We build packing-hall equipment to order, each installation for a single customer. Several customers still restack cartons by hand, so we need a guarded, vision-guided palletizing cell with a robot arm.

1. Volume: about 60 cells a year, all alike.
2. Goods: 15 kg cartons of porous card, 375 x 365 x 345 mm, nine to a layer, up to five layers. Plastic pallets are 1,400 x 1,200 x 125 mm. One is unstacked while one is stacked, and trucks bring and fetch both from the front.
3. Incoming cartons shift, and lean by up to 10°. The cell must find and grip them unaided.
4. Payload at the tool flange is 165 kg with the tool, because a later tool will lift a whole layer. The first tool lifts one carton. The tool face is ISO 9409-1-125-6-M10.
5. Rate: 240 cartons an hour, two shifts.
6. Space: 8.0 m wide, 3.8 m deep, 4.0 m high, against a hall wall that closes the rear.
7. Fixed equipment under 2.6 t, for existing floors.
8. People walk past the front. ISO 10218 and ISO 13855 apply.
9. Supplies: three-phase 380 V, 14 kW; single-phase 230 V, 10 A; air at 6 bar.
10. The hall is full of card dust. No grease may reach the goods, and a dropped carton must be reported.
11. An operator at the front needs eight commands and an emergency stop, in 22 mm panel holes.
12. The lines to the tool wear first and must be renewable on their own.
13. Build cost: aim for 95,000 euros.
14. We have a general machine, plate and welding shop with a paint line. Foundries, forges, moulders, extruders, spring makers, heat treaters and drive suppliers are within reach.

---

**The far top carton sets the arm**

The arm stands between the two pallets. The hardest carton lies on the far corner of the right stack, 2,256 mm from the arm's upright axis, J1. With the tool pointing down, the wrist centre is 524 mm above the carton's top, so for the fifth layer it must reach 2,374 mm above the floor.

The shoulder, J2, sits 312 mm out from J1. I choose an upper arm of 1,075 mm and a forearm of 1,280 mm, offset by 225 mm. From J2 they span 1,075 + 1,300 = 2,375 mm. On the floor, J2 would be 670 mm high and the wrist's place over the carton 2,585 mm away, out of reach. A 450 mm pedestal brings that down to 2,313 mm and leaves about 110 mm of lift.

**Six axes, because cartons lean**

A four-axis palletizer with a linkage that keeps the tool level is simpler, but it cannot square its pad to a carton that leans 10°. Six axes in series can.

**Holding 165 kg at full stretch**

With J2 at its forward limit of 76°, the wrist can be 2,343 mm in front of the shoulder. Hung below the wrist, the payload alone asks 165 x 9.81 x 2.343 = 3,790 N m. The arm's own weight adds roughly 6,500. A 30 N m motor through a 192:1 reducer gives about 4,400 N m continuously, the reducer's limit. A drive of more than twice that size loses to a spring balancer.

Three nested springs pull between a pin 800 mm up the arm and a pin 130 mm above J2. At 76° they give about 57 kN x 0.13 m = 7,400 N m, which leaves the drive about 2,900.

The pull lies 354 mm beside the reducer's bearings and would tilt them with 57 x 0.354 = 20 kN m. A 40 mm outrigger plate on the turret therefore carries the turret pin, and also a spherical roller bearing that supports the J2 hub from the far side. J3 uses the same motor and reducer as J2.

**Three motors behind the elbow**

Motors in the wrist would use up payload and lie in the way between cartons. All three sit behind the elbow and drive three concentric shafts. J4 and J5 each have a 29:87 spur pair and a 36.75:1 reducer, 110:1 in all. From an 11 N m motor at 78 % efficiency that gives about 940 N m. A level load with its centre 300 mm beyond the flange asks 1,619 N x 0.515 m = 834 N m. The hand's own weight must fit in the 106 left, which is still to be worked out. J6 runs directly to mitre and spur gears and a 57:1 reducer.

**Turning past a full circle**

J1 turns ±185°, so a fixed stop would block it. A lug under the turret instead tips a rocker against one of two buffers. The J1 reducer is hollow and the cables rise through it. Its motor stands 156 mm off the axis and drives a 20:84 gear pair, 150:1 in all, for 130°/s.

**Castings, gears and plate for sixty cells**

Sixty a year pays for sand-casting patterns but not for dies. The base is cast iron; the turret and upper arm are ductile iron. From the elbow outward the castings are A356 aluminium, because their weight counts at the shoulder and on the floor. Most cast faces have 2° draft and most seats 4 mm of machining stock. The upper arm's core comes out through two windows, which lids close.

Spur gears are 42CrMo4 tempered to 320 HB and hobbed last. Case-hardened teeth would carry more but distort in the quench and need grinding. At about 620 MPa of an allowed 750 they are not needed, and the cost aim settles it. Pedestal and portal are laser-cut plate and square tube, welded. The fence is sawn aluminium profile with bought mesh.

**A pad for porous card**

The pad has six foam cells round a centre port, each behind its own check valve, so an uncovered cell closes itself. At the 0.35 bar that leaky card may leave, 237 cm² holds 830 N. A carton at 1.5 g needs 15 x 9.81 x 1.5 = 221 N. Four guides, with four springs between them, give 15 mm of travel on contact. The drop switch senses one cell from the carton's side of its valve; behind the valve it could still read vacuum after a drop.

**One camera over two pallets**

A camera on the wrist would make the arm stop and look. Two fixed 3D cameras should cost more than one on a slide. One camera therefore travels 4.4 m under a portal beam at 1 m/s, ahead of the arm.

**Guarding in 3.8 m of depth**

A mesh fence closes three sides. Type 4 light curtains of 14 mm resolution guard both pallet openings. A five-layer pallet is 125 + 5 x 345 = 1,850 mm high and would strike a header at 1,680 mm by 170. The openings are therefore 2,080 mm high, with dearer curtains of 1,800 mm and a fence of 2,560 mm. The nearest cartons are 530 mm behind the beams. ISO 13855 first gives 2,000 x 0.29 s = 580 mm; above 500 it allows 1,600 x 0.29 = 464, but never less than 500. The 0.29 s holds only at half speed, so safety-rated limits slow the arm within 900 mm of a curtain.

**Lines that twist**

Motor power runs in loose single wires, since a thick cable would not bear J1's twist. The harness crosses J2 and J3 in loops, and its tool lines end at sockets on the elbow. A separate dress pack runs from there to a rotary feed-through at the tool.

**Building and servicing**

The order is pedestal, base, J1 reducer, turret, J2, upper arm, and the elbow with J3. The wrist and forearm are built and shimmed on a bench, then slid into the elbow. After the harness, the outrigger is centred by its bearing and screwed tight, and only then are its dowel holes reamed through plate and turret together. The balancer goes on with the arm upright, its springs held by jacking screws. Seats for a gauge in both links of each joint set the zero positions.

**Check against the brief**

- Volume: met; no piece of ours needs its own die.
- Five layers: met. The arm stacks five, and a five-layer pallet of 1,850 mm passes the 2,080 mm openings with 230 mm left for the truck's lift.
- Leaning cartons: the axes allow it; finding and gripping are to be tested. In the left pallet's front row, one that leans 10° forward comes 345 x sin 10° = 60 mm nearer the beams, to 470 mm: missed, as 500 is the least. Moving the fence's front outward, as under Safety, mends this too.
- Payload 165 kg: with the tool pointing down, to be tested. J3 is tight: the payload takes 1,619 N x 1.30 m = 2,100 of 4,400 N m, and forearm and wrist about as much again. With the tool level and the load 300 mm beyond the flange, missed: that makes about 5,000 N m, which J3 can hold only briefly. J2's worst position, with the upper arm about 30° forward, is estimated close to 4,400 with the tool down and some 800 more with it level. Must the later tool ever hold its full load level? Then J2 and J3 need heavier, dearer drives, for over 4,400 + 800 = 5,200 N m.
- Tool face: met; six M10 on a 125 mm circle, with the 80 mm recess.
- Rate: to be tested. Two half turns take 2.8 s plus ramps, of 15 s, but every pallet change breaks a curtain and stops the arm. Life in two shifts isn't shown; the hours of reducers and bearings must be calculated.
- Space: met; 7.12 x 3.41 x 3.60 m over anchor feet and stop button. The arm reaches further than the fence, so the controller must keep it inside, and below the camera.
- Mass: 2,100 kg budgeted. The arm may come out some 240 kg heavier, still under 2.6 t; to be weighed.
- Safety: missed until the cell has the service door and floor scanners named below, and finer mesh in front. For the present 46 mm squares ISO 13857 asks 850 mm, but the balancer passes the middle panel at about 410; squares of 40 mm or less ask only 200. When the arm serves the right pallet's front row, the balancer also comes within about 380 mm of the beams, where 500 is the least: missed. The fence's front, with its curtains, must move 150 mm outward, which makes the cell 3.56 m deep. For upright cartons the distance is met if the stopping time holds; that and the rest of ISO 10218 are to be tested.
- Supplies: voltages and air met; 14 kW in full duty to be tested.
- Dust and grease: seals on all six axes; to be tested.
- Dropped carton: switch fitted; to be tested.
- Operator's controls: met; eight buttons and the stop, in 22.4 mm holes for 22 mm units.
- Tool lines: met from the elbow to the tool, where they unplug at both ends; missed before the elbow, where they are part of the harness. There the tool's cable and hose need plugs, a sleeve and clips of their own.
- Cost: not costed; all parts must be priced against the 95,000 euros before release. Sand castings, tempered gears, one camera and stock profile serve it.

The fence has no service door. A fitter must step in past a curtain, which then can't see him if someone restarts the arm. It needs an interlocked door with a key that he takes inside and that every restart requires; its place is to be worked out. Others can still walk in past the beams, and a full stack hides them from the operator box. Floor scanners must therefore block a restart while anyone is inside.

Weak spots still open: a pallet driven straight in passes the right opening's outer post with only 20 mm to spare, so the post must move outward; and the balancer springs are highly stressed and must be preset and peened, with their fatigue life yet to be calculated. I accept that each outrigger fits only its own turret.

The model that follows doesn't have these changes yet. The door, the floor scanners, the finer mesh, the fence's front moved outward, the shifted post and the separate tool lines must be in it before I release it. How many scanners it takes to see round the pallets, and how the tool lines pass J1, J2 and J3 in clips of their own, is still to be worked out. Stronger drives wait for your answer, and for the test with the tool down, where J2 has no margin.

design.py (build123d, millimetres) builds the pieces and their assembly, and ends with product, the parts list, where each made piece names the folder of its shop programs. Its other words: bodies: what moves as one, the first standing still; joins: how the copies of a body hold; joints: a tree, each at 0 in the pose drawn; stops: copies that meet at the end of a range; loops: pins that close a linkage; couples: gears, screws, belts and cables; followers: pushed along until they touch; springs: their two ends; order: each copy with the way it comes from, and how far; show: about six seconds of the product at work; stands: false if it is held, hung or bolted down; mounted: what a wall, door or bench holds; pushed: stays until it is moved on; yearly: how many are made in a year; spec: the ratings, loads, sizes and flows of such a product; drives: what moves each axis; tools: tool points with their payload; harnesses: wires and cables with their ends, holds and runs, cut to length; tolerances: datums, sizes and fits that matter, by piece. Part 1 of 5:

FILE: design.py
"""Vision-guided palletizing cell: a 165 kg six-axis arm on a pedestal, a vacuum gripper, a camera portal and a fence."""
import math
from bisect import bisect
from collections import namedtuple
from contextlib import contextmanager
from functools import cache
from itertools import accumulate

from build123d import *


# ---- Ways of stating sizes
def plane_x(x, y=0, z=0, way=1):
    return Plane((x, y, z), (0, 1, 0), (way, 0, 0))


def plane_y(y, x=0, z=0, way=1):
    return Plane((x, y, z), (1, 0, 0), (0, way, 0))


def plane_z(z, x=0, y=0, way=1):
    return Plane((x, y, z), (1, 0, 0), (0, 0, way))


def clocked(plane, angle):
    return Plane(plane.location * Rot(0, 0, angle))


def polar(radius, angle):
    return radius * math.cos(math.radians(angle)), radius * math.sin(math.radians(angle))


def circle_of(count, across, first=0.5):
    """Spots on a bolt circle; the first stands so many steps from x."""
    return [polar(across / 2, (k + first) * 360 / count) for k in range(count)]


def corners(x, y):
    return [(x, y), (-x, y), (-x, -y), (x, -y)]


# A feature's plane lies on the face, with z out of the metal. A turned outline lists (diameter, height, chamfer), a cast one (diameter, height, -radius).
Holes = namedtuple("Holes", "on spots d depth thread sink reamed", defaults=(0, None, False))  # thread: tapped length; sink: counterbore (d, depth); reamed: the hole, or the counterbore over a thread, is H7
Facing = namedtuple("Facing", "on d opening long", defaults=(0, 0))  # a faced ring, drawn out along -x by long
Pad = namedtuple("Pad", "on side opening corner")  # a faced square
Bore = namedtuple("Bore", "on d depth floor", defaults=(0,))  # floor: the diameter to which its floor is cut; 0 if it has none
Keyway = namedtuple("Keyway", "shaft z width length")
Teeth = namedtuple("Teeth", "module count z0 z1")
Coil = namedtuple("Coil", "wire d coils free")
Motor = namedtuple("Motor", "side pilot circle screw flange body cap cap_h shaft shoulder end key tip")
Reducer = namedtuple("Reducer", "flange pilot carrier core sunk flange_h case_h length case_bolts carrier_bolts")  # bolts: (size, spots)

# ---- Standards
STOCK, DRAFT, LEAD, CUTTER = 4, 2, 1, 10  # machining stock, foundry draft, lead-in chamfer, corner radius of milled pads
BREAK, SHEET_BREAK = 0.4, 0.25  # cut edges that a hand meets are broken at the bench, before the coat
FIT, BACKLASH = 0.04, 0.05  # play of a spigot; thinning of a tooth
SEAT, CORD, GLAND, SQUEEZED = 0.01, 2.5, (3.2, 2), 0.8  # a bearing ring's interference; an O-ring's cord and groove; what is left of a flat gasket
PITCH = {3: 0.5, 4: 0.7, 5: 0.8, 6: 1, 8: 1.25, 10: 1.5, 12: 1.75, 16: 2, 20: 2.5}
CLEAR = {3: 3.4, 4: 4.5, 5: 5.5, 6: 6.6, 8: 9, 10: 11, 12: 13.5, 16: 17.5, 20: 22}
HEAD = {3: (5.5, 2.5), 4: (7, 3), 5: (8.5, 4), 6: (10, 5), 8: (13, 6), 10: (16, 8), 12: (18, 10), 16: (24, 14), 20: (30, 17)}  # ISO 4762: head, key
KEYS = {6: (6, 3.5, 2.8), 8: (7, 4, 3.3), 10: (8, 5, 3.3), 12: (8, 5, 3.3)}  # DIN 6885 by width: height, depth in the shaft, depth in the hub
SHAFT_CLIPS = {20: (1.2, 19), 40: (1.75, 37.5), 60: (2, 57), 150: (4, 145)}  # DIN 471: thickness, groove
BORE_CLIPS = {47: (1.75, 49.5), 100: (3, 103.5)}  # DIN 472
CLIP_SIZES, SADDLE_D, SADDLE_SPOTS = (28, 24), 24, [(0, 23), (0, -23)]  # a saddle clamp ends each cable loop: on two screws it cannot swivel
BEARINGS = {"6004": (20, 42, 12), "6204": (20, 47, 14), "6804": (20, 32, 7), "6008": (40, 68, 15), "6808": (40, 52, 7), "6013": (65, 100, 18)}
ROLLER_BEARINGS = {"Needle": (20, 25, 32, 12, 12.5), "Roller": (20, 26.5, 47, 14, 14)}  # HK 2512 and NU 204: bore, raceway, outside, widths of the outer and the inner ring

# ---- Skeleton. In the arm's own frame x points forward, y to the side of the J2 and J3 motors.
PEDESTAL_H = 450
J2_OUT, J2_UP, UPPER_ARM, ELBOW_OFFSET, FOREARM, HAND = 312, 670, 1075, 225, 1280, 215
POSE = {"J1": 0, "J2": -8, "J3": 7, "J4": 0, "J5": 82, "J6": 0}
RANGE = {"J1": (-185, 185), "J2": (-60, 76), "J3": (-74, 180), "J4": (-360, 360), "J5": (-125, 125), "J6": (-360, 360)}

# ---- Bought drives
BIG = Motor(side=176, pilot=114.3, circle=200, screw=12, flange=18, body=260, cap=110, cap_h=75, shaft=32, shoulder=20, end=79, key=Keyway(32, 50, 10, 50), tip=10)
SMALL = Motor(side=130, pilot=110, circle=145, screw=8, flange=12, body=220, cap=116, cap_h=55, shaft=24, shoulder=18, end=70, key=Keyway(24, 44, 8, 40), tip=8)
MOTOR_PILOT_H = 6
BIG_SOCKETS = {"power": (108, 35, -206), "encoder": (108, 35, -241)}  # mouths face +y
SMALL_SOCKETS = {"power": (83, 14, -180), "encoder": (83, -16, -180)}  # mouths face +z
CARRIER_GROUPS = [polar(100, group + step) for group in (60, 180, 300) for step in (-27, -9, 9, 27)]
J1_RV = Reducer(450, 390, 320, 164, 25, 30, 68, 80, (16, circle_of(16, 422)), (16, circle_of(12, 264)))
ARM_RV = Reducer(370, 315, 255, 58, 40, 28, 68, 80, (12, circle_of(16, 345)), (16, CARRIER_GROUPS))
WRIST_RV = Reducer(236, 196, 172, 72, 20, 18, 48, 56, (8, circle_of(12, 217)), (10, circle_of(8, 146)))
J6_RV = Reducer(196, 156, 120, 36, 20, 16, 40, 48, (8, circle_of(12, 178)), (10, circle_of(6, 102, 0.25)))


def groove(d, z, way, clips=SHAFT_CLIPS):
    """The corners of a circlip's groove whose flank next to the held part lies at z, in rising order."""
    thick, root = clips[d]
    low, high = sorted((z, z + way * (thick + 0.1)))
    return [(d, low), (root, low), (root, high), (d, high)]


def gland(d, z, bore):
    """The corners of an O-ring's groove about z in a spigot of diameter d, in rising order."""
    low, high, root = z - GLAND[0] / 2, z + GLAND[0] / 2, bore - 2 * GLAND[1]
    return [(d, low), (root, low), (root, high), (d, high)]


def seated(profile, shafts=(), bores=()):
    """A turned outline whose bearing seats have their interference."""
    return [(d + SEAT * ((d in shafts) - (d in bores)), *rest) for d, *rest in profile]


def motor_holes(motor, on):
    return Holes(on, circle_of(4, motor.circle), motor.screw, 2 * motor.screw + 8, 2 * motor.screw + 3)


def ports(on, spots, wall):
    """Grease ports through a wall; the casting is held down through them for milling."""
    return Holes(on, spots, 10, wall + 8, min(15, wall + 4))


def zero_seat(on):
    """A seat for the mastering gauge. Each joint has one in both its links, and the gauge's two pins enter them only at zero"""
    return Holes(on, [(0, 0)], 8, 12, reamed=True)


# ---- Base: 610 square, 770 over the connector housing, eight 24 holes for M20
BASE_SIDE, BASE_FOOT, BASE_TOP, BASE_BACK, BASE_BOX_H = 610, 35, 392, -465, 230
J1_FACE = 400
J1_SEAT = J1_FACE - J1_RV.length
SLEEVE_SEAT = 304
FOOT_HOLES = Holes(plane_z(BASE_FOOT), corners(265, 205) + corners(205, 265), 24, BASE_FOOT + 8, sink=(40, 2))
SLEEVE_TAPS = Holes(plane_z(SLEEVE_SEAT), circle_of(4, 148), 6, 17, 13)
BASE_TAPS = Holes(plane_z(J1_SEAT), J1_RV.carrier_bolts[1], 16, 31, 27)  # blind, under the grease
BASE_REAR = Plane(Pos(BASE_BACK, 0, -STOCK) * Rot(0, DRAFT, 0) * plane_x(0, z=120, way=-1).location)
PLATE_TAPS = Holes(BASE_REAR, corners(128, 92) + [(0, 92), (0, -92)], 6, 14, 12)
BATTERY_SEAT = plane_z(BASE_BOX_H, x=-400)
BATTERY_TAPS = Holes(BATTERY_SEAT, [(0, 96), (0, -96)], 6, 15, 11)
EARTH_SEAT, EARTH_WASHER = plane_x(-415, -104, 58, -1), 0.7
EARTH_TAP = Holes(EARTH_SEAT, [(0, 0)], 6, 17, 13)  # kept bare
DRAIN_ANGLE = 330
J1_DRAIN = Holes(Plane(Rot(0, 0, DRAIN_ANGLE) * Pos(267, 0, 275) * Rot(0, 14, 0) * plane_x(0).location), [(0, 0)], 16, 190, 24)  # falls from the well under the reducer
# J1 turns further than once round, so its stop is a rocker that a lug under the turret tips against one of two buffers.
# The drive's peak puts 46 kN on the rocker's flank; a bridge ties the outer ends of the three pins
ROCKER_SEAT = Plane(plane_y(-263.5, z=290, way=-1).location * Rot(-6.3, 0, 0))
ROCKER_SWING, ROCKER_WIDE, ROCKER_T, ROCKER_WASHER, ROCKER_BUFFER_D, BRIDGE_T = 37, 70, 25, 1.5, 40, 12
ROCKER_PLAY = 2  # rocker and bridge are plate as rolled, and the seat is as cast
ROCKER_GAP = ROCKER_T + 2 * ROCKER_WASHER + ROCKER_PLAY
ROCKER_BUFFERS = [tuple((Rot(0, 0, side * ROCKER_SWING) * Pos(side * (ROCKER_WIDE + ROCKER_BUFFER_D) / 2, -100)).position)[:2] for side in (1, -1)]
ROCKER_BORES = Holes(ROCKER_SEAT, [(0, 0), *ROCKER_BUFFERS], 24, 42, reamed=True)
ROCKER_PIN = [(0, -40), (24.05, -40, LEAD), (24.05, 0), (24.9, 0), (24.9, ROCKER_GAP + BRIDGE_T), (36, ROCKER_GAP + BRIDGE_T, 0.5), (36, ROCKER_GAP + BRIDGE_T + 6, 1), (0, ROCKER_GAP + BRIDGE_T + 6)]
BASE_CUTS = [Pad(plane_z(0, way=-1), BASE_SIDE + 10, 380, 20), Facing(plane_z(0, x=-305, way=-1), 470), Facing(plane_z(J1_SEAT + 6), 364, 300),
             Bore(plane_z(J1_SEAT + 6), J1_RV.carrier, 6, 150), Bore(plane_z(J1_SEAT), 170, J1_SEAT - SLEEVE_SEAT, 104),
             FOOT_HOLES, BASE_TAPS, SLEEVE_TAPS, PLATE_TAPS, BATTERY_TAPS, ROCKER_BORES, Holes(BATTERY_SEAT, [(0, 0)], 16, 36), EARTH_TAP, J1_DRAIN, zero_seat(plane_x(-252.5, z=372, way=-1))]
SLEEVE_RING = (4, 170)  # an O-ring: its height, and the bore that it seals in
SLEEVE = [(108, 0, 3), (169.8, 0, LEAD), *gland(169.8, *SLEEVE_RING), (169.8, 8, 0.5), (120, 8), (120, 226, 2), (108, 226, 3)]
SLEEVE_HOLES = Holes(plane_z(8), SLEEVE_TAPS.spots, CLEAR[6], 10)

# ---- Turret and J1 gears, the inside
J1_PINION_TEETH, J1_GEAR_TEETH = Teeth(3, 20, 23, 59), Teeth(3, 84, 0, 32)
J1_PINION = [(32, 0, 0.5), (48, 0, 1), (48, 23), (66, 23, 1), (66, 59, 1), (32, 59, 0.5)]
J1_GEAR = [(150, 0, 1), (258, 0, 1), (258, 32, 1), (150, 32, 0.5)]
J1_GEAR_AT, J1_KEY = 43, Keyway(150, 59, 10, 28)  # above the reducer's flange
TURRET_TOP, J1_MOTOR_ANGLE, J1_CENTRES = 520, 101.25, 156
J1_PAD = clocked(plane_z(TURRET_TOP, *polar(J1_CENTRES, J1_MOTOR_ANGLE)), J1_MOTOR_ANGLE + 90)
TURRET_BOLTS = Holes(plane_z(TURRET_TOP), [s for k, s in enumerate(J1_RV.case_bolts[1]) if k not in (0, 1, 4, 14, 15)], CLEAR[16], 126, sink=(26, 73))
DRUM_FACE, DRUM_PAD, DRUM_WALL = -135, -50, (-88, -56)  # y of the reducer's seat, the motor's seat and the wall between them, at J2 and J3
J2_CLOCK, J3_CLOCK = -154, 37  # the bolt circles are turned so that the stop blocks lie just past the ranges
OUTRIGGER_SEAT, OUTRIGGER_T = plane_y(-375, z=456, way=-1), 40
# Ten M20 of class 12.9 hold the outrigger by friction
OUTRIGGER_TAPS = Holes(OUTRIGGER_SEAT, [(-76 + 68 * k, y) for y, count in ((-26, 6), (26, 4)) for k in range(count)], 20, 42, 34)
OUTRIGGER_DOWELS = Holes(OUTRIGGER_SEAT, [(-42, 0), (162, 0)], 20, 30, reamed=True)
CLIP_RAIL = plane_z(884, x=285, y=5)
RAIL_TAPS = Holes(CLIP_RAIL, [(-75, 0), (65, 0)], 6, 18, 14)
# A stop block lies under four of the reducer's bolts, and two dowels pin it through the flange to the drum: 400 kN in shear, against 64 from the drive's peak
STOP_RADIUS, STOP_INNER, STOP_OUTER, STOP_ANGLE, STOP_T, STOP_PAD = 172.5, 159, 187, 38, 50, 12
STOPS, STOP_BOLTS, STOP_DOWELS = {"J2": (0, 112.5), "J3": (0,)}, (-33.75, -11.25, 11.25, 33.75), (-22.5, 22.5)


def stop_spots(stops, offsets):
    return [polar(STOP_RADIUS, angle + offset) for angle in stops for offset in offsets]


def drum_features(x, z, clock, stops):
    """What is machined in the drum of J2 or J3."""
    seat, pad = clocked(plane_y(DRUM_FACE, x, z, -1), clock), plane_y(DRUM_PAD, x, z)
    return {"seat": Facing(seat, 416, 296), "pilot": Bore(seat, ARM_RV.pilot, 43, 275), "taps": Holes(seat, ARM_RV.case_bolts[1], 12, 32, 26),
            "pad": Facing(pad, 244, 96), "motor pilot": Bore(pad, BIG.pilot, 42), "motor taps": motor_holes(BIG, pad),
            "dowels": Holes(seat, stop_spots(stops, STOP_DOWELS), 12, 24, reamed=True), "ports": ports(plane_y(DRUM_WALL[1], x, z), circle_of(4, 258), DRUM_WALL[1] - DRUM_WALL[0])}


J2_DRUM, J3_DRUM = drum_features(J2_OUT, J2_UP, J2_CLOCK, STOPS["J2"]), drum_features(0, 0, J3_CLOCK, STOPS["J3"])
TURRET_EYES = Holes(plane_z(460), [polar(256, a) for a in (44, 146, 180, 206, 232, 312)], 12, 66, 26)  # for lifting eyes and equipment
TURRET_LUG, TURRET_LUG_AT = [(-7, 367), (7, 367), (22, 379, -6), (28, 410), (-28, 410), (-22, 379, -6)], (257, 280)  # meets the stop rocker flat on
J1_PORTS = ports(plane_z(514), [polar(115, 180), polar(115, 205)], 23)  # grease inlet and vent over the centre gear
TURRET_CUTS = [Facing(plane_z(J1_FACE, way=-1), 476, 370), Bore(plane_z(J1_FACE, way=-1), J1_RV.pilot, 28, 350),
               Facing(J1_PAD, 246, 96), Facing(plane_z(TURRET_TOP), 186, 120), Bore(J1_PAD, BIG.pilot, 12, 74), Bore(plane_z(TURRET_TOP), 150, 12, 110),
               Facing(Plane(OUTRIGGER_SEAT.location * Pos(250, 0)), 150, long=325), *J2_DRUM.values(), TURRET_BOLTS, motor_holes(BIG, J1_PAD), OUTRIGGER_TAPS, OUTRIGGER_DOWELS, RAIL_TAPS, TURRET_EYES, J1_PORTS,
               zero_seat(plane_x(-285, z=430, way=-1)), zero_seat(plane_x(J2_OUT + 201, -115, J2_UP))]

# ---- Upper arm: x from J2 to J3, y backward, z from the reducers' faces outward
ARM_FACE, ARM_PARTING, HUB_FLOOR, HUB_H = DRUM_FACE - ARM_RV.length, 64, 30, 122
ARM_HUBS = [(plane_z(0), 400), (clocked(plane_z(0, UPPER_ARM), 180), 378)]
HUB_BOSSES = (126, 86)  # the boss at J2 carries the support pin
ARM_ROWS = [(50, -176, 176, 12, 110, 4, ARM_PARTING), (200, -150, 158, 6, 140, 4, ARM_PARTING), (380, -124, 142, 4, 152, 4, ARM_PARTING),
            (580, -112, 138, 4, 152, 4, ARM_PARTING), (760, -130, 140, 4, 148, 4, ARM_PARTING), (900, -150, 146, 6, 136, 4, ARM_PARTING), (1030, -164, 164, 12, 110, 4, ARM_PARTING)]
ARM_WALL, ARM_WINDOWS, WINDOW_TOP = 13, (340, 610), 156
LID_SPOTS = [(62, 0), (-62, 0)]
BALANCER_TOP, BALANCER_CRANK = 800, 130  # the pins' distances from J2
ARM_PIN_SEAT = plane_z(200, BALANCER_TOP)
PIN_SPOTS = circle_of(8, 96)
# A pin on the J2 hub runs in a bearing in the outrigger, which keeps the balancer's overhung pull off the reducer's bearings; the outer ring floats
SUPPORT_SEAT, SUPPORT_BEARING = plane_z(HUB_H - STOCK), (60, 110, 34)  # 22212, sealed: bore, outside, width
SUPPORT_SPIGOT = Bore(SUPPORT_SEAT, 60, 12, 1)
ARM_BOLTS = [Holes(hub.offset(HUB_FLOOR), CARRIER_GROUPS, CLEAR[16], 40, sink=(27, 2)) for hub, _ in ARM_HUBS]
STOP_LUG, STOP_PROUD = [(160.5, -26, -3), (184, -30, -3), (184, 30, -3), (160.5, 26, -3)], 38  # cast on each hub; 36 of its height meet the block
ARM_CLIP_SEATS = [plane_z(-4, 340, 20, -1), plane_z(150, 620, 96), plane_z(HUB_H, UPPER_ARM)]
ARM_CLIP_TAPS = [Holes(seat, [(0, 0)], 6, 17, 13) for seat in ARM_CLIP_SEATS[:2]] + [Holes(ARM_CLIP_SEATS[2], [(0, 18), (0, -18)], 8, 22, 17)]
ARM_CUTS = [*(Facing(plane_z(-6, x, way=-1), 296, 236) for x in (0, UPPER_ARM)), *(Bore(plane_z(-6, x, way=-1), ARM_RV.carrier, 6, 130) for x in (0, UPPER_ARM)),
            Facing(ARM_PIN_SEAT, 136), Bore(ARM_PIN_SEAT, 40, 8, 1), Holes(ARM_PIN_SEAT, PIN_SPOTS, 12, 32, 26), *ARM_BOLTS, *ARM_CLIP_TAPS,
            Facing(SUPPORT_SEAT, 136), SUPPORT_SPIGOT, Holes(SUPPORT_SEAT, PIN_SPOTS, 12, 32, 26),
            zero_seat(plane_y(-198.5, z=20, way=-1)), zero_seat(plane_y(187.5, UPPER_ARM, 20)),
            *(Holes(plane_z(WINDOW_TOP, x), LID_SPOTS, 5, 13, 10) for x in ARM_WINDOWS),
            *(Holes(hub.offset(HUB_FLOOR + 4), circle_of(3, 312), 9, 44) for hub, _ in ARM_HUBS)]  # drains of the hubs' pockets
STOP_HOLES = [Holes(plane_z(STOP_T), stop_spots([0], STOP_BOLTS), CLEAR[12], STOP_T + 2, sink=(20, 25)), Holes(plane_z(STOP_T), stop_spots([0], STOP_DOWELS), 12, STOP_T + 2, reamed=True)]

# ---- Balancer, z from the pin on the arm toward the pin on the turret
EYE_REACH, HEAD_PLATE, CAN_PLATE, CAN_LENGTH, PISTON_H, ROD_LENGTH, ROD_TAIL = 76, 32, 18, 456, 20, 432, 30
CAN_BORE, CAN_D, COLLAR_D, COLLAR_T, CAN_SPOTS = 222, 230, 264, 15, circle_of(8, 247)
CAN = [(CAN_BORE, 0, 1), (CAN_D, 0, 1), (CAN_D, CAN_LENGTH - COLLAR_T, 1), (CAN_BORE, CAN_LENGTH - COLLAR_T, 1)]
CAN_HOLES = Holes(plane_z(0, way=-1), CAN_SPOTS, CLEAR[8], CAN_PLATE + 2)
CAN_PORTS = Holes(plane_z(0, way=-1), [(0, 70), (0, -70)], 10, HEAD_PLATE + 10, HEAD_PLATE + 7)  # jacking screws hold the preload here while the balancer is pinned on
CAN_HEAD, CAN_GLAND = ([(bore, 0, 0.5), (d, 0, 2), (d, t, 0.5), (CAN_BORE - 0.5, t), (CAN_BORE - 0.5, t + 3, LEAD), (bore, t + 3, 0.5)] for bore, d, t in ((21, CAN_D, HEAD_PLATE), (36, COLLAR_D, CAN_PLATE)))
SPRING_STEP, PISTON_BOSS, PISTON_WELL = 16, 56, 41  # three steps on the piston centre the springs; its well takes the heads of both M20 screws
PISTON_D, BAND_ROOT, BAND_AT, BAND_H = CAN_BORE - 2, CAN_BORE - 5, 5, 9.5  # a guide ring to ISO 10766 carries the piston in the can's honed bore
PISTON = [(34, 0, 0.5), (PISTON_D, 0, 2), (PISTON_D, BAND_AT), (BAND_ROOT, BAND_AT), (BAND_ROOT, BAND_AT + BAND_H + 0.2), (PISTON_D, BAND_AT + BAND_H + 0.2), (PISTON_D, PISTON_H, 1),
          (159, PISTON_H), (159, PISTON_H + SPRING_STEP, 2), (115, PISTON_H + SPRING_STEP), (115, PISTON_H + 2 * SPRING_STEP, 2),
          (81, PISTON_H + 2 * SPRING_STEP), (81, PISTON_H + PISTON_BOSS, 2), (21, PISTON_H + PISTON_BOSS, 0.5), (21, PISTON_WELL, 0.5), (34, PISTON_WELL)]
PISTON_VENTS = Holes(plane_z(0, way=-1), circle_of(2, 58), 10, PISTON_H + PISTON_BOSS + 2)
ROD = [(0, 0), (31.95, 0, 1), (31.95, ROD_LENGTH - ROD_TAIL, 1), (16, ROD_LENGTH - ROD_TAIL), (16, ROD_LENGTH - 25), (20, ROD_LENGTH - 25), (20, ROD_LENGTH, 2), (0, ROD_LENGTH)]
ROD_TAP = Holes(plane_z(0, way=-1), [(0, 0)], 20, 40, 31)
OUTER_SPRING, INNER_SPRING, CORE_SPRING = Coil(28, 216, 8.25, 600), Coil(20, 156, 11.75, 600), Coil(15, 112, 15.5, 545)
EYE_D, EYE_T, EYE_BEARING = 96, 40, (40, 53, 62, 22, 28)  # GE 40: bore, sphere, outside, widths of the outer and the inner ring
BALANCER_SPAN = math.dist(polar(BALANCER_TOP, POSE["J2"]), (BALANCER_CRANK, 0))
PISTON_AT = BALANCER_SPAN - EYE_REACH - ROD_LENGTH + ROD_TAIL - PISTON_BOSS - PISTON_H
SPRING_FITTED = EYE_REACH + HEAD_PLATE + CAN_LENGTH - 3 - PISTON_AT - PISTON_H
PIN_EYE = 84  # from the pin's seat to the middle of the eye
PIN = [(0, -7), (40 - FIT, -7, LEAD), (40 - FIT, 0), (120, 0, 0.5), (120, 20, 1), (74, 20), (52, 60), (52, PIN_EYE - 14, 0.5), (40, PIN_EYE - 14), *groove(40, PIN_EYE + 14, 1), (40, PIN_EYE + 21, LEAD), (0, PIN_EYE + 21)]
PIN_HOLES = Holes(plane_z(20), PIN_SPOTS, CLEAR[12], 22)
SUPPORT_SHOULDER = 45
SUPPORT_CLIP = SUPPORT_SHOULDER + SUPPORT_BEARING[2]
SUPPORT_PIN = seated([(0, -11), (60 - FIT, -11, LEAD), (60 - FIT, 0), (120, 0, 0.5), (120, 20, 1), (70, 20), (70, SUPPORT_SHOULDER, 0.5), (60, SUPPORT_SHOULDER),
                      *groove(60, SUPPORT_CLIP, 1), (60, SUPPORT_CLIP + 7, LEAD), (0, SUPPORT_CLIP + 7)], [60])

# ---- Elbow, about J3; x runs along the forearm
ELBOW_FRONT, SIDE_PAD, MIDDLE_PAD, WRIST_CENTRES, WRIST_MOTOR_ANGLE = 400, 175, 95, 145, 20
MOTOR_Y, MOTOR_Z = polar(WRIST_CENTRES, WRIST_MOTOR_ANGLE)
WRIST_PADS = {"J4": plane_x(SIDE_PAD, -MOTOR_Y, ELBOW_OFFSET + MOTOR_Z, -1), "J5": plane_x(SIDE_PAD, MOTOR_Y, ELBOW_OFFSET + MOTOR_Z, -1), "J6": plane_x(MIDDLE_PAD, 0, ELBOW_OFFSET, -1)}
WING_ROWS = [(171, -128, 28, -208, 208, 6, 0), (280, -126, 26, -207, 207, 5, 0), (325, -112, 14, -180, 180, 3.5, 0), (385, -80, 0, -104, 104, 2.5, 0)]  # y downward, z across
ELBOW_MOUTH = plane_x(ELBOW_FRONT, 0, ELBOW_OFFSET)
FOREARM_SPOTS = circle_of(12, 260)
LUG_TOP, LUGS = 430, (205, 290)
LUG_TAPS = [Holes(on, SADDLE_SPOTS, 6, 17, 13) for on in (plane_x(LUGS[0] - 12, -150, 385, -1), plane_z(LUG_TOP, LUGS[1]))]
ELBOW_PORTS = ports(plane_x(SIDE_PAD - STOCK, 0, ELBOW_OFFSET, -1), [(-34, -96), (34, -96)], 24)
ELBOW_CUTS = [*J3_DRUM.values(), Facing(ELBOW_MOUTH, 296, 220), Bore(ELBOW_MOUTH, 240, 10, 200), Holes(ELBOW_MOUTH, FOREARM_SPOTS, 10, 30, 25),
              *(cut for name, pad in WRIST_PADS.items() for cut in (Pad(pad, 150, 92, 25) if name == "J6" else Pad(pad, 136, 92, CUTTER), Bore(pad, SMALL.pilot, 9, 70), motor_holes(SMALL, pad))), *LUG_TAPS, ELBOW_PORTS,
              zero_seat(plane_x(-188, -72, way=-1))]

# ---- Forearm tube and its three concentric shafts, z along the forearm from J3
J4_FACE, FOREARM_FLANGE, J4_FLANGE, J4_BEARING = 796, 418, 768, 402
FOREARM_OUTSIDE = [(0, 390), (248, 390), (250, 394), (280, 398, -2), (280, 420, -2), (232, 425.5, -3), (226, 450, -60), (166, 620, -200), (162, 670, -150), (190, 735, -60), (196, 760, -3), (236, 766, -2), (236, 800, -2), (0, 800)]
FOREARM_INSIDE = [(0, 340), (86, 340), (86, 428, -3), (204, 432, -8), (148, 620, -200), (144, 670, -150), (170, 740, -40), (172, 779), (188, 779), (188, 850), (0, 850)]
FOREARM_RING = (397.2, 240)
FOREARM_TURNED = [[(0, 380), (300, 380), (300, ELBOW_FRONT), (240 - FIT, ELBOW_FRONT), *gland(240 - FIT, *FOREARM_RING)[::-1], (240 - FIT, 394, LEAD), (100, 394, LEAD), *groove(100, J4_BEARING, -1, BORE_CLIPS), (100, J4_BEARING + 18), (0, J4_BEARING + 18)],
                  [(240, FOREARM_FLANGE), (300, FOREARM_FLANGE), (300, FOREARM_FLANGE + 8), (240, FOREARM_FLANGE + 8)],
                  [(202, J4_FLANGE - 8), (250, J4_FLANGE - 8), (250, J4_FLANGE), (202, J4_FLANGE)],
                  [(0, J4_FACE - 21), (WRIST_RV.pilot, J4_FACE - 21), (WRIST_RV.pilot, J4_FACE, LEAD), (250, J4_FACE), (250, 810), (0, 810)]]
FOREARM_HOLES = [Holes(plane_z(FOREARM_FLANGE), FOREARM_SPOTS, CLEAR[10], 20), Holes(plane_z(J4_FLANGE, way=-1), WRIST_RV.case_bolts[1], CLEAR[8], 30),
                 zero_seat(plane_y(-WRIST_RV.flange / 2, z=J4_FACE - 14, way=-1))]
J5_WHEEL_AT, J4_WHEEL_AT, J4_HUB_AT, J5_HUB = 195, 223, 241, 38  # the J4 wheel is dished over the J5 wheel's hub
WHEEL_TEETH, PINION_TEETH, SPUR_TEETH = Teeth(2.5, 87, 0, 20), Teeth(2.5, 29, 0, 24), Teeth(2.5, 48, 0, 20)
J6_TEETH, J6_IDLER_TEETH = Teeth(2.5, 30, 0, 20), Teeth(2.5, 66, 0, 20)  # small gears on the fast shafts: 9.7 m/s at J6's top speed
WRIST_PINION = [(24, 0, 0.5), (77.5, 0, 1), (77.5, 24, 1), (42, 24), (42, 52, 1), (24, 52, 0.5)]
J5_WHEEL = [(40, 0, 0.5), (222.5, 0, 1), (222.5, 20, 1), (58, 20), (58, J5_HUB, 1), (40, J5_HUB, 0.5)]
J4_WHEEL = [(60, J4_HUB_AT - J4_WHEEL_AT, 0.5), (80, J4_HUB_AT - J4_WHEEL_AT), (80, 0, 0.5), (222.5, 0, 1), (222.5, 20, 1), (100, 20), (100, 52, 1), (60, 52, 0.5)]
CROSS, IDLER = -240, -120  # x of the cross shafts and the idlers, from J5
APEX = FOREARM + CROSS
STUB_SHOULDER, STUB_KEY = 29, Keyway(60, 45, 8, 25)  # the hollow wrist reducer's input, behind its flange
# Each shaft is located at one end; at the other the bearing's outer ring slides in a G6 bore, with 1 mm to float. No thin bearing is tight on both rings.
FLOAT_32, FLOAT_52, SLIP_20, RELIEF_40 = 32 + 2 * SEAT, 52 + 2 * SEAT, 20 - SEAT, 39.4
J4_SHAFT = seated([(FLOAT_52, J4_HUB_AT - 5, 0.3), (60, J4_HUB_AT - 5, 0.5), *groove(60, J4_HUB_AT, -1), (60, 275), (64, 275, 0.5), (64, J4_BEARING - 2), (65, J4_BEARING), (65, J4_BEARING + 18), (70, J4_BEARING + 18, 0.5),
            (70, 697, 0.5), (60, 697), (60, 730, LEAD), (47, 730, 0.5), (47, J4_HUB_AT + 3), (FLOAT_52, J4_HUB_AT + 3)], [65])
J4_KEYS = [Keyway(60, 260, 8, 25), Keyway(60, 713, 8, 25)]  # a full-size keyseat would break through these thin tubes; the flanks bear 51 MPa at the peak
J4_COUPLING = [(60, 0, 0.5), (84, 0, 1), (84, 69.5, 1), (60, 69.5, 0.5)]
SMALL_MITRE, LARGE_MITRE = Teeth(2.5, 22, 22, 38), Teeth(3, 36, 45, 81)  # front and back face from the apex
TUBE_END, CARTRIDGE_NOSE, CARTRIDGE_SEAT, CARTRIDGE_BACK = 39, 84, 180, 178  # from the apex
RELIEF = [(40, CARTRIDGE_NOSE + 16), (RELIEF_40, CARTRIDGE_NOSE + 16), (RELIEF_40, CARTRIDGE_BACK - 16), (40, CARTRIDGE_BACK - 16)]  # between a cartridge's two bearing seats
J5_SHAFT = seated([(FLOAT_32, 190, 0.3), (40, 190, 0.5), *groove(40, J5_WHEEL_AT, -1), (40, J4_HUB_AT + 2), (45, J4_HUB_AT + 2, 0.5), (45, APEX - CARTRIDGE_BACK, 0.5), (40, APEX - CARTRIDGE_BACK), *((d, APEX - z) for d, z in RELIEF[::-1]),
            *groove(40, APEX - LARGE_MITRE.z0, 1), (40, APEX - TUBE_END, 0.5), (32, APEX - TUBE_END, 0.3), (32, APEX - TUBE_END - 7), (26, APEX - TUBE_END - 7), (26, 198), (FLOAT_32, 198)], [40], [32])
J5_KEYS = [Keyway(40, 216, 12, 32), Keyway(40, APEX - 64, 12, 32)]  # 65 MPa on the flanks at J5's peak
J6_SHAFT = seated([(0, 166), (20, 166, LEAD), (20, 197), (24, 197, 0.3), (24, APEX - TUBE_END - 7, 0.3), (SLIP_20, APEX - TUBE_END - 7), *((min(d, SLIP_20), z) for d, z in groove(20, APEX - SMALL_MITRE.z0, 1)),
            (SLIP_20, APEX - 18, 0.5), (0, APEX - 18)], [20])
J6_KEYS = [Keyway(20, 178, 6, 18), Keyway(20, APEX - 30, 6, 14)]

# ---- Wrist body, about the wrist centre
HAND_SIDE = 100
CHEEK_IN, CHEEK_OUT, CHEEK_LONG, CHEEK_D = -HAND_SIDE - WRIST_RV.length, -225, 250, 240
TRUNK_ROWS = [(-463, -118, 118, -118, 118, 2, 0), (-420, -136, 116, -121, 121, 2.3, 0), (-365, -190, 106, -124, 124, 2.8, 0), (-315, -208, 96, -121, 121, 3.2, 0), (-158, -208, 92, -112, 112, 3.5, 0)]
TRUNK_END = (112, "y")
J5_PLANE, J6_PLANE = 196, 226  # where the two spur trains begin, from the forearm's axis
WRIST_REAR, CHEEK_FACE, CHEEK_FLOOR = plane_x(CROSS - CARTRIDGE_SEAT, way=-1), plane_y(CHEEK_OUT, way=-1), plane_y(-CARTRIDGE_SEAT, CROSS, way=-1)
CAP_SPOTS = circle_of(4, 90)
COVER_SPOTS = [(106, 0), (53, 92), (-70, 106), (-190, 106), (-303, 92), (-356, 0), (-303, -92), (-190, -106), (-70, -106), (53, -92)]
CARTRIDGE_TAPS = Holes(CHEEK_FLOOR, [WRIST_RV.carrier_bolts[1][k] for k in (1, 2, 5, 6)], 10, 25, 20)
CHEEK_BOLTS = Holes(CHEEK_FACE, WRIST_RV.case_bolts[1], CLEAR[8], 78, sink=(14, 43))
IDLER_SEAT = plane_y(-CARTRIDGE_SEAT, IDLER, way=-1)
IDLER_SPOT_FACE, IDLER_TAPS = Bore(IDLER_SEAT.offset(STOCK), 52, STOCK, 1), Holes(IDLER_SEAT, circle_of(4, 37), 5, 18, 14)
WRIST_ZEROS = [zero_seat(plane_z(-122, -405, -12, -1)), zero_seat(plane_z(CHEEK_D / 2, y=-190))]
WRIST_PORTS = [ports(plane_y(CHEEK_IN + 5), [(-140, 62), (-140, -62)], 33), ports(plane_x(-158), [(40, 0), (0, 0), (-40, 0)], 22)]


def cap_features(on):
    return [Facing(on, 120, 50), Bore(on, 66, 40), Holes(on, CAP_SPOTS, 6, 19, 15)]


WRIST_CUTS = [Facing(WRIST_REAR.offset(12), 200, 156), Bore(WRIST_REAR.offset(12), WRIST_RV.carrier, 12, 100), Bore(WRIST_REAR, 115, 36), Holes(WRIST_REAR, WRIST_RV.carrier_bolts[1], 10, 26, 21),
              Facing(CHEEK_FACE, CHEEK_D + 12, 152, CHEEK_LONG), Facing(CHEEK_FLOOR, 176, 100), Bore(CHEEK_FLOOR, 115, 40), CARTRIDGE_TAPS,
              IDLER_SPOT_FACE, Holes(IDLER_SEAT, [(0, 0)], 20, 36, reamed=True), IDLER_TAPS, Holes(CHEEK_FACE, COVER_SPOTS, 6, 20, 16), CHEEK_BOLTS,
              Facing(plane_y(CHEEK_IN), 246, 180), Bore(plane_y(CHEEK_IN), WRIST_RV.pilot, 21, 156), *cap_features(plane_y(HAND_SIDE, CROSS)), *WRIST_ZEROS, *WRIST_PORTS]
COVER_HOLES = Holes(plane_z(10), COVER_SPOTS, CLEAR[6], 16)
COVER_PORTS = ports(plane_z(38), [(x - CHEEK_LONG / 2, y) for x, y in corners(70, 55)], 7)
COVER_CLAMPS = {"cheek front": -10, "cheek rear": -250}
COVER_TAPS = Holes(plane_z(51), [(x, y) for x in COVER_CLAMPS.values() for _, y in SADDLE_SPOTS], 6, 14, 11)
COVER_CUTS = [Facing(plane_z(0, way=-1), CHEEK_D + 12, 172, CHEEK_LONG), COVER_HOLES, COVER_PORTS, COVER_TAPS]
CARTRIDGE_RING, CAP_RING = (184, WRIST_RV.carrier), (94, 66)
CARTRIDGE = seated([(68, CARTRIDGE_NOSE, 0.5), (84, CARTRIDGE_NOSE, 1), (84, 145), (115 - FIT, 145, LEAD), (115 - FIT, CARTRIDGE_SEAT), (172 - FIT, CARTRIDGE_SEAT, 0.5), *gland(172 - FIT, *CARTRIDGE_RING), (172 - FIT, 188, 0.5),
             (68, 188, 0.5), (68, CARTRIDGE_BACK - 15), (62, CARTRIDGE_BACK - 15), (62, CARTRIDGE_NOSE + 15), (68, CARTRIDGE_NOSE + 15)], bores=[68])
CARTRIDGE_HOLES = Holes(plane_z(188), WRIST_RV.carrier_bolts[1], CLEAR[10], 10)
SPACER_LENGTH = CARTRIDGE_BACK - CARTRIDGE_NOSE - 30
BEARING_SPACER = [(40.2, 0, 0.3), (47, 0, 0.3), (47, SPACER_LENGTH, 0.3), (40.2, SPACER_LENGTH, 0.3)]
# The J6 shafts across the wrist float in roller bearings that come apart, so each ring is pressed home on the bench.
CROSS_END, ROLLER_SEATS = 221, {"Needle": 208.5, "Roller": 206}
CROSS_TUBE = seated([(26, TUBE_END, 0.5), (40, TUBE_END, 0.5), *groove(40, LARGE_MITRE.z0, -1), *RELIEF, *groove(40, J5_PLANE + 20, 1), (40, CROSS_END, 0.5), (32, CROSS_END, 0.5), (32, ROLLER_SEATS["Needle"]), (26, ROLLER_SEATS["Needle"])], [40], [32])
CROSS_TUBE_KEYS = [Keyway(40, 64, 12, 32), Keyway(40, 193, 12, 28)]
CROSS_SHAFT, PIVOT_SHAFT = (seated([(0, -67), (20, -67, 0.5), *groove(20, -63, -1), (20, -SMALL_MITRE.z0), (24, -SMALL_MITRE.z0, 0.3), (24, seat, 0.3), (20, seat),
                            *groove(20, J6_PLANE + 20, 1), (20, 250, 0.5), (0, 250)], [20]) for seat in ROLLER_SEATS.values())
CROSS_KEYS = [Keyway(20, -30, 6, 14), Keyway(20, 234, 6, 18)]
CROSS_GEAR, J5_GEAR, J6_GEAR = ([(bore, 0, 0.3), (tip, 0, 1), (tip, 20, 1), (hub, 20), (hub, long, 0.5), (bore, long, 0.3)] for bore, tip, hub, long in ((40, 125, 58, J5_HUB), (60, 125, 76, 31), (20, 80, 36, 24)))
IDLER_GEAR, J6_IDLER_GEAR = (seated([(42, 0), (tip, 0, 1), (tip, 20, 1), (47, 20, 0.3), *groove(47, 16, 1, BORE_CLIPS)[::-1], (47, 2), (42, 2)], bores=[47]) for tip in (125, 170))
# The pin's spigot locates it, and its screwed flange takes the idlers' 104 N m.
IDLER_PIN = seated([(0, 160), (SLIP_20, 160, LEAD), (SLIP_20, CARTRIDGE_SEAT), (48, CARTRIDGE_SEAT, 0.5), (48, 188, 0.5), (26, 188), (26, J5_PLANE + 2, 0.3), (20, J5_PLANE + 2), *groove(20, J6_PLANE + 16, 1), (20, 248, 0.5), (0, 248)], [20])
IDLER_PIN_HOLES = Holes(plane_z(188), IDLER_TAPS.spots, CLEAR[5], 10)
IDLER_SPACER = [(20.5, 0, 0.3), (26, 0, 0.3), (26, 16, 0.3), (20.5, 16, 0.3)]
CAP = seated([(0, 72), (34, 72), (34, 63), (42, 63), (42, TUBE_END, 0.5), (66 - FIT, TUBE_END, 2), *gland(66 - FIT, *CAP_RING), (66 - FIT, HAND_SIDE), (110, HAND_SIDE, 0.5), (110, HAND_SIDE + 13, 3), (0, HAND_SIDE + 13)], bores=[42])
CAP_HOLES = Holes(plane_z(HAND_SIDE + 13), CAP_SPOTS, CLEAR[6], 15, sink=(11, 6))

# ---- Tilting housing, about the wrist centre; x points to the flange
J6_FACE, HOLDER_SEAT = 145, 110
HAND_ROWS = [(-108, -92, 92, -104, 104, 3.5, 0), (40, -95, 95, -104, 104, 3, 0), (105, -99, 99, -101, 101, 2.2, 0), (J6_FACE + STOCK, -100, 100, -100, 100, 2, 0)]
HAND_START = (104, "y")
HAND_SEAT, ARM_SEAT = plane_y(-HAND_SIDE, way=-1), plane_y(-HAND_SIDE - 4, 120, way=-1)
TORQUE_TAPS = Holes(ARM_SEAT, [(-9, 0), (9, 0)], 6, 17, 13)
HAND_PORTS = ports(plane_x(-108, way=-1), [(22, 0), (-22, 0)], 32)
HAND_ZEROS = [zero_seat(plane_z(104)), zero_seat(Plane(Rot(150, 0, 0) * plane_z(102, 112).location))]
HAND_CUTS = [Facing(HAND_SEAT.offset(4), 196, 156), Bore(HAND_SEAT.offset(4), WRIST_RV.carrier, 4, 106), Holes(HAND_SEAT, WRIST_RV.carrier_bolts[1], 10, 25, 20), *cap_features(plane_y(HAND_SIDE)),
             Facing(plane_x(J6_FACE), 214, 138), Bore(plane_x(J6_FACE), J6_RV.pilot, 23, 94), Bore(plane_x(J6_FACE - 23), 110, J6_FACE - 23 - HOLDER_SEAT, 62),
             Holes(plane_x(J6_FACE), J6_RV.case_bolts[1], 8, 26, 21), Holes(plane_x(HOLDER_SEAT), CAP_SPOTS, 6, 18, 14), TORQUE_TAPS, *HAND_ZEROS, HAND_PORTS]
HOLDER = seated([(42, TUBE_END, 0.5), (56, TUBE_END, 1), (56, HOLDER_SEAT), (110 - FIT, HOLDER_SEAT, LEAD), (110 - FIT, 121, 0.5), (34, 121, 0.5), (34, 63), (42, 63)], bores=[42])
HOLDER_HOLES = Holes(plane_z(121), CAP_SPOTS, CLEAR[6], 13, sink=(11, 6))
PINION_SHAFT = seated([(0, 18), (20, 18, 0.5), *groove(20, SMALL_MITRE.z0, -1), (20, 63), (24, 63, 0.3), (24, 124, 0.3), (20, 124), (20, 152, LEAD), (0, 152)], [20])
PINION_KEYS = [Keyway(20, 30, 6, 14), Keyway(20, 139, 6, 18)]
PINION_TAP = Holes(plane_z(152), [(0, 0)], 6, 22, 17)
# The tool flange is ISO 9409-1-125-6-M10, with its 80 H7 recess; z = 0 is its face.
TOOL_PILOT = 80
FLANGE = [(0, -22), (120, -22), (120, -25, 0.5), (160, -25, 1), (160, 0, 1), (TOOL_PILOT, 0, 0.5), (TOOL_PILOT, -8), (0, -8)]
TOOL_SPOTS = circle_of(6, 125)
FLANGE_ZERO = zero_seat(Plane(Rot(0, 0, 240) * plane_x(80, z=-11).location))
FLANGE_HOLES = [Holes(Plane.XY, J6_RV.carrier_bolts[1], CLEAR[10], 24, sink=(17.5, 11)), Holes(Plane.XY, TOOL_SPOTS, 10, 32, 28), Holes(Plane.XY, [(62.5, 0)], 10, 12, reamed=True)]

# ---- Vacuum gripper, z from the tool flange
UNION_H, ADAPTER_END, CHAMBER_TOP, CHAMBER_END, PLATE_T, PAD_T, GRIPPER_D = 60, 225, 240, 288, 6, 20, 250
ADAPTER_OUTSIDE = [(0, 56), (204, 56, -2), (204, 136, -80), (244, 207, -20), (244, ADAPTER_END + STOCK, -2), (0, ADAPTER_END + STOCK)]
ADAPTER_INSIDE = [(0, 20), (84, 20), (84, 79), (186, 79, -6), (186, 138, -80), (222, 205, -4), (166, 205, -3), (166, 280), (0, 280)]
# Lined bushes 25 long, at a friction of 0.08, slide under a push 155 off centre, which is beyond the pad's rim
GUIDE_SPOTS, SPRING_SPOTS, GUIDE_BUSH, SPRING_POCKET = circle_of(4, 206), circle_of(4, 206, 0), 25, 18
GUIDE_SEAT, GUIDE_SHOULDER = 5, 45  # each guide's shoulder stands in a bored seat, so its thread does not place it
ADAPTER_HOLES = Holes(plane_z(79), TOOL_SPOTS, CLEAR[10], 26, sink=(18, 2))
ADAPTER_CUTS = [Facing(plane_z(UNION_H, way=-1), 216, 76), Facing(plane_z(ADAPTER_END), 256, 156), ADAPTER_HOLES, Holes(plane_z(ADAPTER_END), GUIDE_SPOTS, 8, 26, 23, sink=(10, GUIDE_SEAT), reamed=True)]
CHAMBER = [(0, CHAMBER_TOP), (GRIPPER_D, CHAMBER_TOP, 4), (GRIPPER_D, CHAMBER_END, 1), (170, CHAMBER_END, 1), (170, CHAMBER_TOP + 18), (0, CHAMBER_TOP + 18)]
PLATE_SPOTS, PORT_SPOTS, EJECTOR_SPOTS, GAUGE_SPOTS = circle_of(8, 226), [(0, 0)] + circle_of(6, 136, 0), [(0, -52), (0, 52)], [(52, 0), (-42, 0)]
CHAMBER_HOLES = [Holes(plane_z(CHAMBER_TOP, way=-1), GUIDE_SPOTS, 12, GUIDE_BUSH + 3, reamed=True), Holes(plane_z(CHAMBER_END), GUIDE_SPOTS, 12, 0, sink=(18, CHAMBER_END - CHAMBER_TOP - GUIDE_BUSH)),
                 Holes(plane_z(CHAMBER_TOP, way=-1), SPRING_SPOTS, 17, 0, sink=(17, SPRING_POCKET)),
                 Holes(plane_z(CHAMBER_END), PLATE_SPOTS, 5, 16, 12), Holes(plane_z(CHAMBER_TOP, way=-1), EJECTOR_SPOTS, 5, 14, 11), Holes(plane_z(CHAMBER_TOP, way=-1), [(0, 0)], 12, 22),
                 Holes(plane_z(CHAMBER_TOP, way=-1), GAUGE_SPOTS, 10, 26, 22)]
BUFFER_SPRING, BUFFER_FITTED = Coil(1.6, 16, 6, 40), CHAMBER_TOP + SPRING_POCKET - ADAPTER_END
SENSING_RING = 14.5  # a sealed tube leads the drop switch past the check valves into one foam cell, so it reads vacuum only while a carton covers that cell
GASKET_T, PLATE_GASKET_T, FOAM_SQUEEZED = 1, 2, 0.7
SENSING_H = CHAMBER_END - CHAMBER[-1][1] + SQUEEZED * GASKET_T

# ---- Connector plate behind the base: x across, y downward
CONNECTOR_T, POWER_AT, SIGNAL_AT, TOOL_AT, AIR_AT = 6, (-46, 6), (40, 6), (70, 6), (96, 6)
POWER_HOLES, EARTH_AT = corners(65, 16), (-90, 58)  # the bulkhead housing is size 24 B
POWER_SPOTS = [(POWER_AT[0] + x, POWER_AT[1] + y) for x, y in POWER_HOLES]
BOARD_AT, BOARD_SIZE, BOARD_T, BOARD_SPOTS, STANDOFF_H = (0, -47), (130, 52), 1.6, corners(60, 21), 8
BRACKET_SPOTS, BRACKET_REACH = [(-14, 44), (14, 44)], 235

# ---- Cell, about the foot of the pedestal
PEDESTAL_SIDE, PEDESTAL_WALL, PEDESTAL_FOOT, PEDESTAL_TOP = 570, 10, (680, 20), (620, 25)
PEDESTAL_ANCHORS = corners(314, 200) + corners(200, 314)  # for the M16 anchors that the installer sets in the floor
PORTAL_X, PORTAL_H, PORTAL_TUBE, PORTAL_WALL, PORTAL_FOOT, PORTAL_PLATE = 3080, 3600, 100, 5, 15, 15
PORTAL_ANCHORS, PORTAL_BOLTS, PORTAL_EARTH = corners(110, 110), corners(74, 36), (0, -100)
POST_LENGTH, BEAM_LENGTH = PORTAL_H - PORTAL_FOOT - 3, 2 * PORTAL_X - PORTAL_TUBE - 4 * PORTAL_PLATE
BEAM_Z = PORTAL_H - PORTAL_TUBE / 2 - 3
HANGERS, HANGER_T, HANGER_SPOTS = (-2700, 130, 2700), 20, [(0, 70), (0, -70)]
SLIDE_ENDS, SLIDE_H, SLIDE_TOP = (-2910, 2950), 66, BEAM_Z - PORTAL_TUBE / 2 - HANGER_T
CAMERA_X, CAMERA_TRAVEL, CAMERA_SIZE, CAMERA_SPOTS = -1530, (-2200, 2200), (220, 130, 130), corners(80, 52)
# The camera's energy chain rolls in a tray behind the beam, from a fixed end in the middle of the travel
CHAIN_Y, CHAIN_R, CHAIN_SIZE, CHAIN_LINK, CHAIN_LENGTH = 135, 63, (41, 35), 50, 2500
CHAIN_BEND = (CAMERA_X + math.pi * CHAIN_R - CHAIN_LENGTH) / 2 - CHAIN_LINK
CHAIN_SPOTS, DRIVER_SPOTS = [(0, 11), (0, -11)], [(11, 80), (-11, 80)]
TRAY_Z, TRAY_LENGTH, TRAY_WIDE, TRAY_T, TRAY_BRACKETS = 3428, 1650, 52, 1.5, (-600, 600)
TIE_H, POST_TIES, TRAY_TIES, FENCE_TIES = 14, (3250, 2000, 750), (700, 1550, 2400), (-2100, -1000, -60, 300, 1100, 2300)
# Behind the pallets the floor leads lie under anchored steel covers, power and signal in rows of their own
DUCT_Y, DUCT_LENGTH, DUCT_SIZE, DUCT_T, DUCTS = 890, 800, (124, 52), 2, (-1950, -1150, -350, 1350, 2150)
FLOOR_TIES = {**{lead: [(550 + row, 500, 90), *((x, DUCT_Y + row, 180) for x in (160, -700, -1550, -2400)), (-2730 - row, 520, 270)] for lead, row in (("Power", -35), ("Signal", 40))},
              "Tool": [(650, 600, 90), *((x, DUCT_Y, 0) for x in (900, 1750, 2600)), (2820, 640, 270), (2820, 100, 270)],
              "Controller mains": [(-3380, 120, 0)], "Cabinet mains": [(3440, -180, 0)], "Air supply": [(3440, -230, 0)]}  # x, y and heading
FENCE_H, FENCE_FRONT, FENCE_SIDES, FENCE_BAY, RAIL, SLOT, SLOT_LIP = 2560, -1140, (-3390, 3490), 1060, 40, 8.2, 4
POST, SLIM_POST = 80, 60
FRONT_POSTS = [(FENCE_SIDES[0], SLIM_POST), (-2400, POST), (-745, POST), (-460, POST), (560, POST), (2500, SLIM_POST), (FENCE_SIDES[1], SLIM_POST)]
LOW, MIDDLE, HEADER, TOP = 80, 1120, 2100, FENCE_H - RAIL / 2  # heights of the rails; a pallet with five layers, 1850 high, passes under the header
STILE_X, STILE_H = 920, 480
MESH_PITCH, MESH_WIRE, MESH_GAP, MESH_BACK, MESH_CLIP_W, MESH_CLIP_T = 50, 4, 10, 24, 24, 6

FOOT_SCREWS, CURTAIN_AT, CURTAIN_H = (70, 130), 220, 1800
BOX_AT, BOX_SIZE, BOX_T, BOX_BACK = (-295, 1687), (460, 480, 114), 1.5, 6
BUTTON_SPOTS, STOP_BUTTON_AT = [(-120 + 44 * k, y) for y in (-115, -178) for k in range(4)], (106, -142)
BOX_CORNERS, BOX_SOCKET_AT = corners(208, 218), (-37, 175)
BOX_HOLES = [(22.4, BUTTON_SPOTS + [STOP_BUTTON_AT]), (CLEAR[6], BOX_CORNERS)]
BOX_FIXINGS = [(FRONT_POSTS[3][0] - BOX_AT[0], y) for y in (-150, 150)]
PALLET, PALLETS_AT, CARTON = (1400, 1200, 125), [(-1625, 30), (1750, 180)], (375, 365, 345)
CONTROLLER, CONTROLLER_AT, CABINET, CABINET_AT = (780, 750, 1440), (-2910, -555), (660, 700, 930), (3010, -830)


# ---- Sculpted bodies
def section(x, y0, y1, z0, z1, n, mid, slope, side):
    """The outline across X at x: y0 to y1 wide at height mid, z0 to z1 high. n: 2 an ellipse, 3 full, 6 nearly square; (above, below) if they differ. Both halves lean in from mid by slope, the draft."""
    y, half, edges = (y0 + y1) / 2, (y1 - y0) / 2, []
    for high, power in zip((z1 - mid, z0 - mid), n if isinstance(n, tuple) else (n, n)):
        if abs(high) < 1e-6:
            edges.append(Edge.make_line((x, y1, mid), (x, y0, mid)))
            continue
        lean = min(slope * abs(high), 0.6 * half)
        turns = [k * math.pi / 400 for k in range(401)]
        rise = [abs(math.sin(t)) ** (2 / power) if 0 < k < 400 else 0 for k, t in enumerate(turns)]
        fine = [Vector(x, y + (half - lean * r) * math.copysign(abs(math.cos(t)) ** (2 / power), math.cos(t)), mid + high * r) for t, r in zip(turns, rise)]
        run = [0, *accumulate((b - a).length for a, b in zip(fine, fine[1:]))]
        spots = [(bisect(run, s := run[-1] * k / 12) - 1, s) for k in range(1, 12)]
        points = [fine[0], *(fine[i] + (fine[i + 1] - fine[i]) * ((s - run[i]) / (run[i + 1] - run[i])) for i, s in spots), fine[-1]]
        ways = [Vector(0, -lean, way * high).normalized() * (run[-1] / 12) for way in (1, -1)]
        edges.append(Edge.make_spline(points, ways, parameters=list(range(13)), scale=False))
    return Wire([edges[side < 0], Edge.make_line((x, y0, mid), (x, y1, mid))] if side else edges)


def rounded(s, depth, how):
    """Rows that close the end s over depth: a "dome", a barrel about "y" or "z" (which narrows at its tip, for draft), or "flat" with an edge of that radius."""
    x, y0, y1, z0, z1, n, mid = s
    y, out = (y0 + y1) / 2, []
    for f in (0.12, 0.2, 0.3, 0.4, 0.5, 0.6, 0.7, 0.8, 0.87, 0.93, 0.97, 0.99, 1):
        fy, fz = {"dome": (f, f), "y": (1, f), "z": (f, 1 - (1 - f) ** 4 * 1.3), "flat": (1, 1)}[how]
        edge = abs(depth) * (1 - f) * (how == "flat")
        out.append((x + depth * (1 - math.sqrt(1 - f * f)), y + (y0 - y) * fy + edge, y + (y1 - y) * fy - edge, mid + (z0 - mid) * fz + edge, mid + (z1 - mid) * fz - edge, n, mid))
    return out


def even(rows):
    """Rows at even steps, on curves that pass through the given ones and never overshoot them: a loft through uneven sections bulges."""
    flat = [(*r[:5], *(r[5] if isinstance(r[5], tuple) else (r[5], r[5])), r[6]) for r in rows]
    steps = [math.hypot(b[0] - a[0], max(abs(v - u) for u, v in zip(a[1:5], b[1:5]))) for a, b in zip(flat, flat[1:])]
    rates = [[(v - u) / h for u, v in zip(a, b)] for a, b, h in zip(flat, flat[1:], steps)]
    slopes = [rates[0], *([2 * p * q / (p + q) if p * q > 0 else 0 for p, q in zip(a, b)] for a, b in zip(rates, rates[1:])), rates[-1]]
    out, count = [], min(max(round(sum(steps) / 15), 20), 40)
    for i in range(count):
        s, k = i * sum(steps) / (count - 1), 0
        while k < len(steps) - 1 and s > steps[k]:
            s, k = s - steps[k], k + 1
        t, h = s / steps[k], steps[k]
        r = [(1 + 2 * t) * (1 - t) ** 2 * a + t * (1 - t) ** 2 * h * p + t * t * (3 - 2 * t) * b + t * t * (t - 1) * h * q for a, b, p, q in zip(flat[k], flat[k + 1], slopes[k], slopes[k + 1])]
        out.append((*r[:5], (r[5], r[6]), r[7]))
    return out


def laid(rows, wall, start, end, past):
    rows = [(*r[:5], r[5] if len(r) > 5 else 2.5, r[6] if len(r) > 6 else (r[3] + r[4]) / 2) for r in rows]
    if wall:
        slope = lambda k, i: (rows[min(k + 1, len(rows) - 1)][i] - rows[max(k - 1, 0)][i]) / (rows[min(k + 1, len(rows) - 1)][0] - rows[max(k - 1, 0)][0])
        rows = [(r[0], *(r[i] + wall * math.hypot(1, slope(k, i)) * (1 if i % 2 else -1) for i in range(1, 5)), *r[5:]) for k, r in enumerate(rows)]
    for way, how in ((1, start), (-1, end)):
        first, rest = (rows[0], rows[1:]) if way > 0 else (rows[-1], rows[-2::-1])
        first = (first[0] + way * (wall if how else -past * bool(wall)), *first[1:])
        rows = ((rounded(first, way * max(how[0] - wall, 1), how[1]) if how else [first]) + rest)[::way]
    return even(rows)


def body(rows, wall=0.0, start=None, end=None, side=0, past=1.0, draft=1.5, at=Plane.XY):
    """A smooth solid along X through rows (x, y0, y1, z0, z1, n, mid); n and mid may be left off; mid = z0 (a flat bottom) is for solid bodies with square or dome ends only.
    start, end: (depth, "dome", "y", "z" or "flat") closes that end inside the first or last x, round or with an edge radius, and the next row lies further in than depth; None cuts it square and leaves it open.
    With wall: the room inside, which runs past an open end. side: 1 or -1 gives only what lies above or below mid; a room then reaches 1 past it, so that a half shell is the one less the other. at: where X, Y and Z lie."""
    rows = [(*r[:6], r[6] - side * bool(wall)) for r in laid(rows, wall, start, end, past)]
    near = [(rows[max(k - 1, 0)], rows[min(k + 1, len(rows) - 1)]) for k in range(len(rows))]
    steep = [min(math.hypot(1, max(abs(b[1] - a[1]), abs(b[2] - a[2])) / (b[0] - a[0])), 4) for a, b in near]
    return Solid.make_loft([at * section(*r, math.tan(math.radians(draft)) * s, side) for r, s in zip(rows, steep)])


# ---- Features; each works on the part that is being built
def outline(points, on=Plane.XY):
    """A sketch through (x, y, corner): a positive corner is a chamfer, a negative one a radius."""
    ends = []
    for before, here, after in zip(points[-1:] + points[:-1], points, points[1:] + points[:1]):
        p, size = Vector(here[:2]), here[2] if len(here) > 2 else 0
        a, b = ((Vector(q[:2]) - p).normalized() for q in (before, after))
        half = math.radians(a.get_angle(b)) / 2
        leg = size if size >= 0 else -size / math.tan(half)
        ends.append((p + a * leg, p + (a + b).normalized() * (size - size / math.sin(half)) if size < 0 else None, p + b * leg))
    with BuildSketch(on) as sketch:
        with BuildLine():
            for (start, crown, end), following in zip(ends, ends[1:] + ends[:1]):
                if crown is not None:
                    ThreePointArc(start, crown, end)
                elif start != end:
                    Line(start, end)
                Line(end, following[0])
        make_face()
    return sketch.sketch


def turned(profile, on=Plane.XY, mode=Mode.ADD):
    half = outline([(d / 2, *rest) for d, *rest in profile], Plane(on.origin, on.x_dir, -on.y_dir))
    revolve(half, Axis(on.origin, on.z_dir), mode=mode)


def disc(d, z0, z1, bore=0, on=Plane.XY, mode=Mode.ADD):
    turned([(bore, z0), (d, z0), (d, z1), (bore, z1)], on, mode)
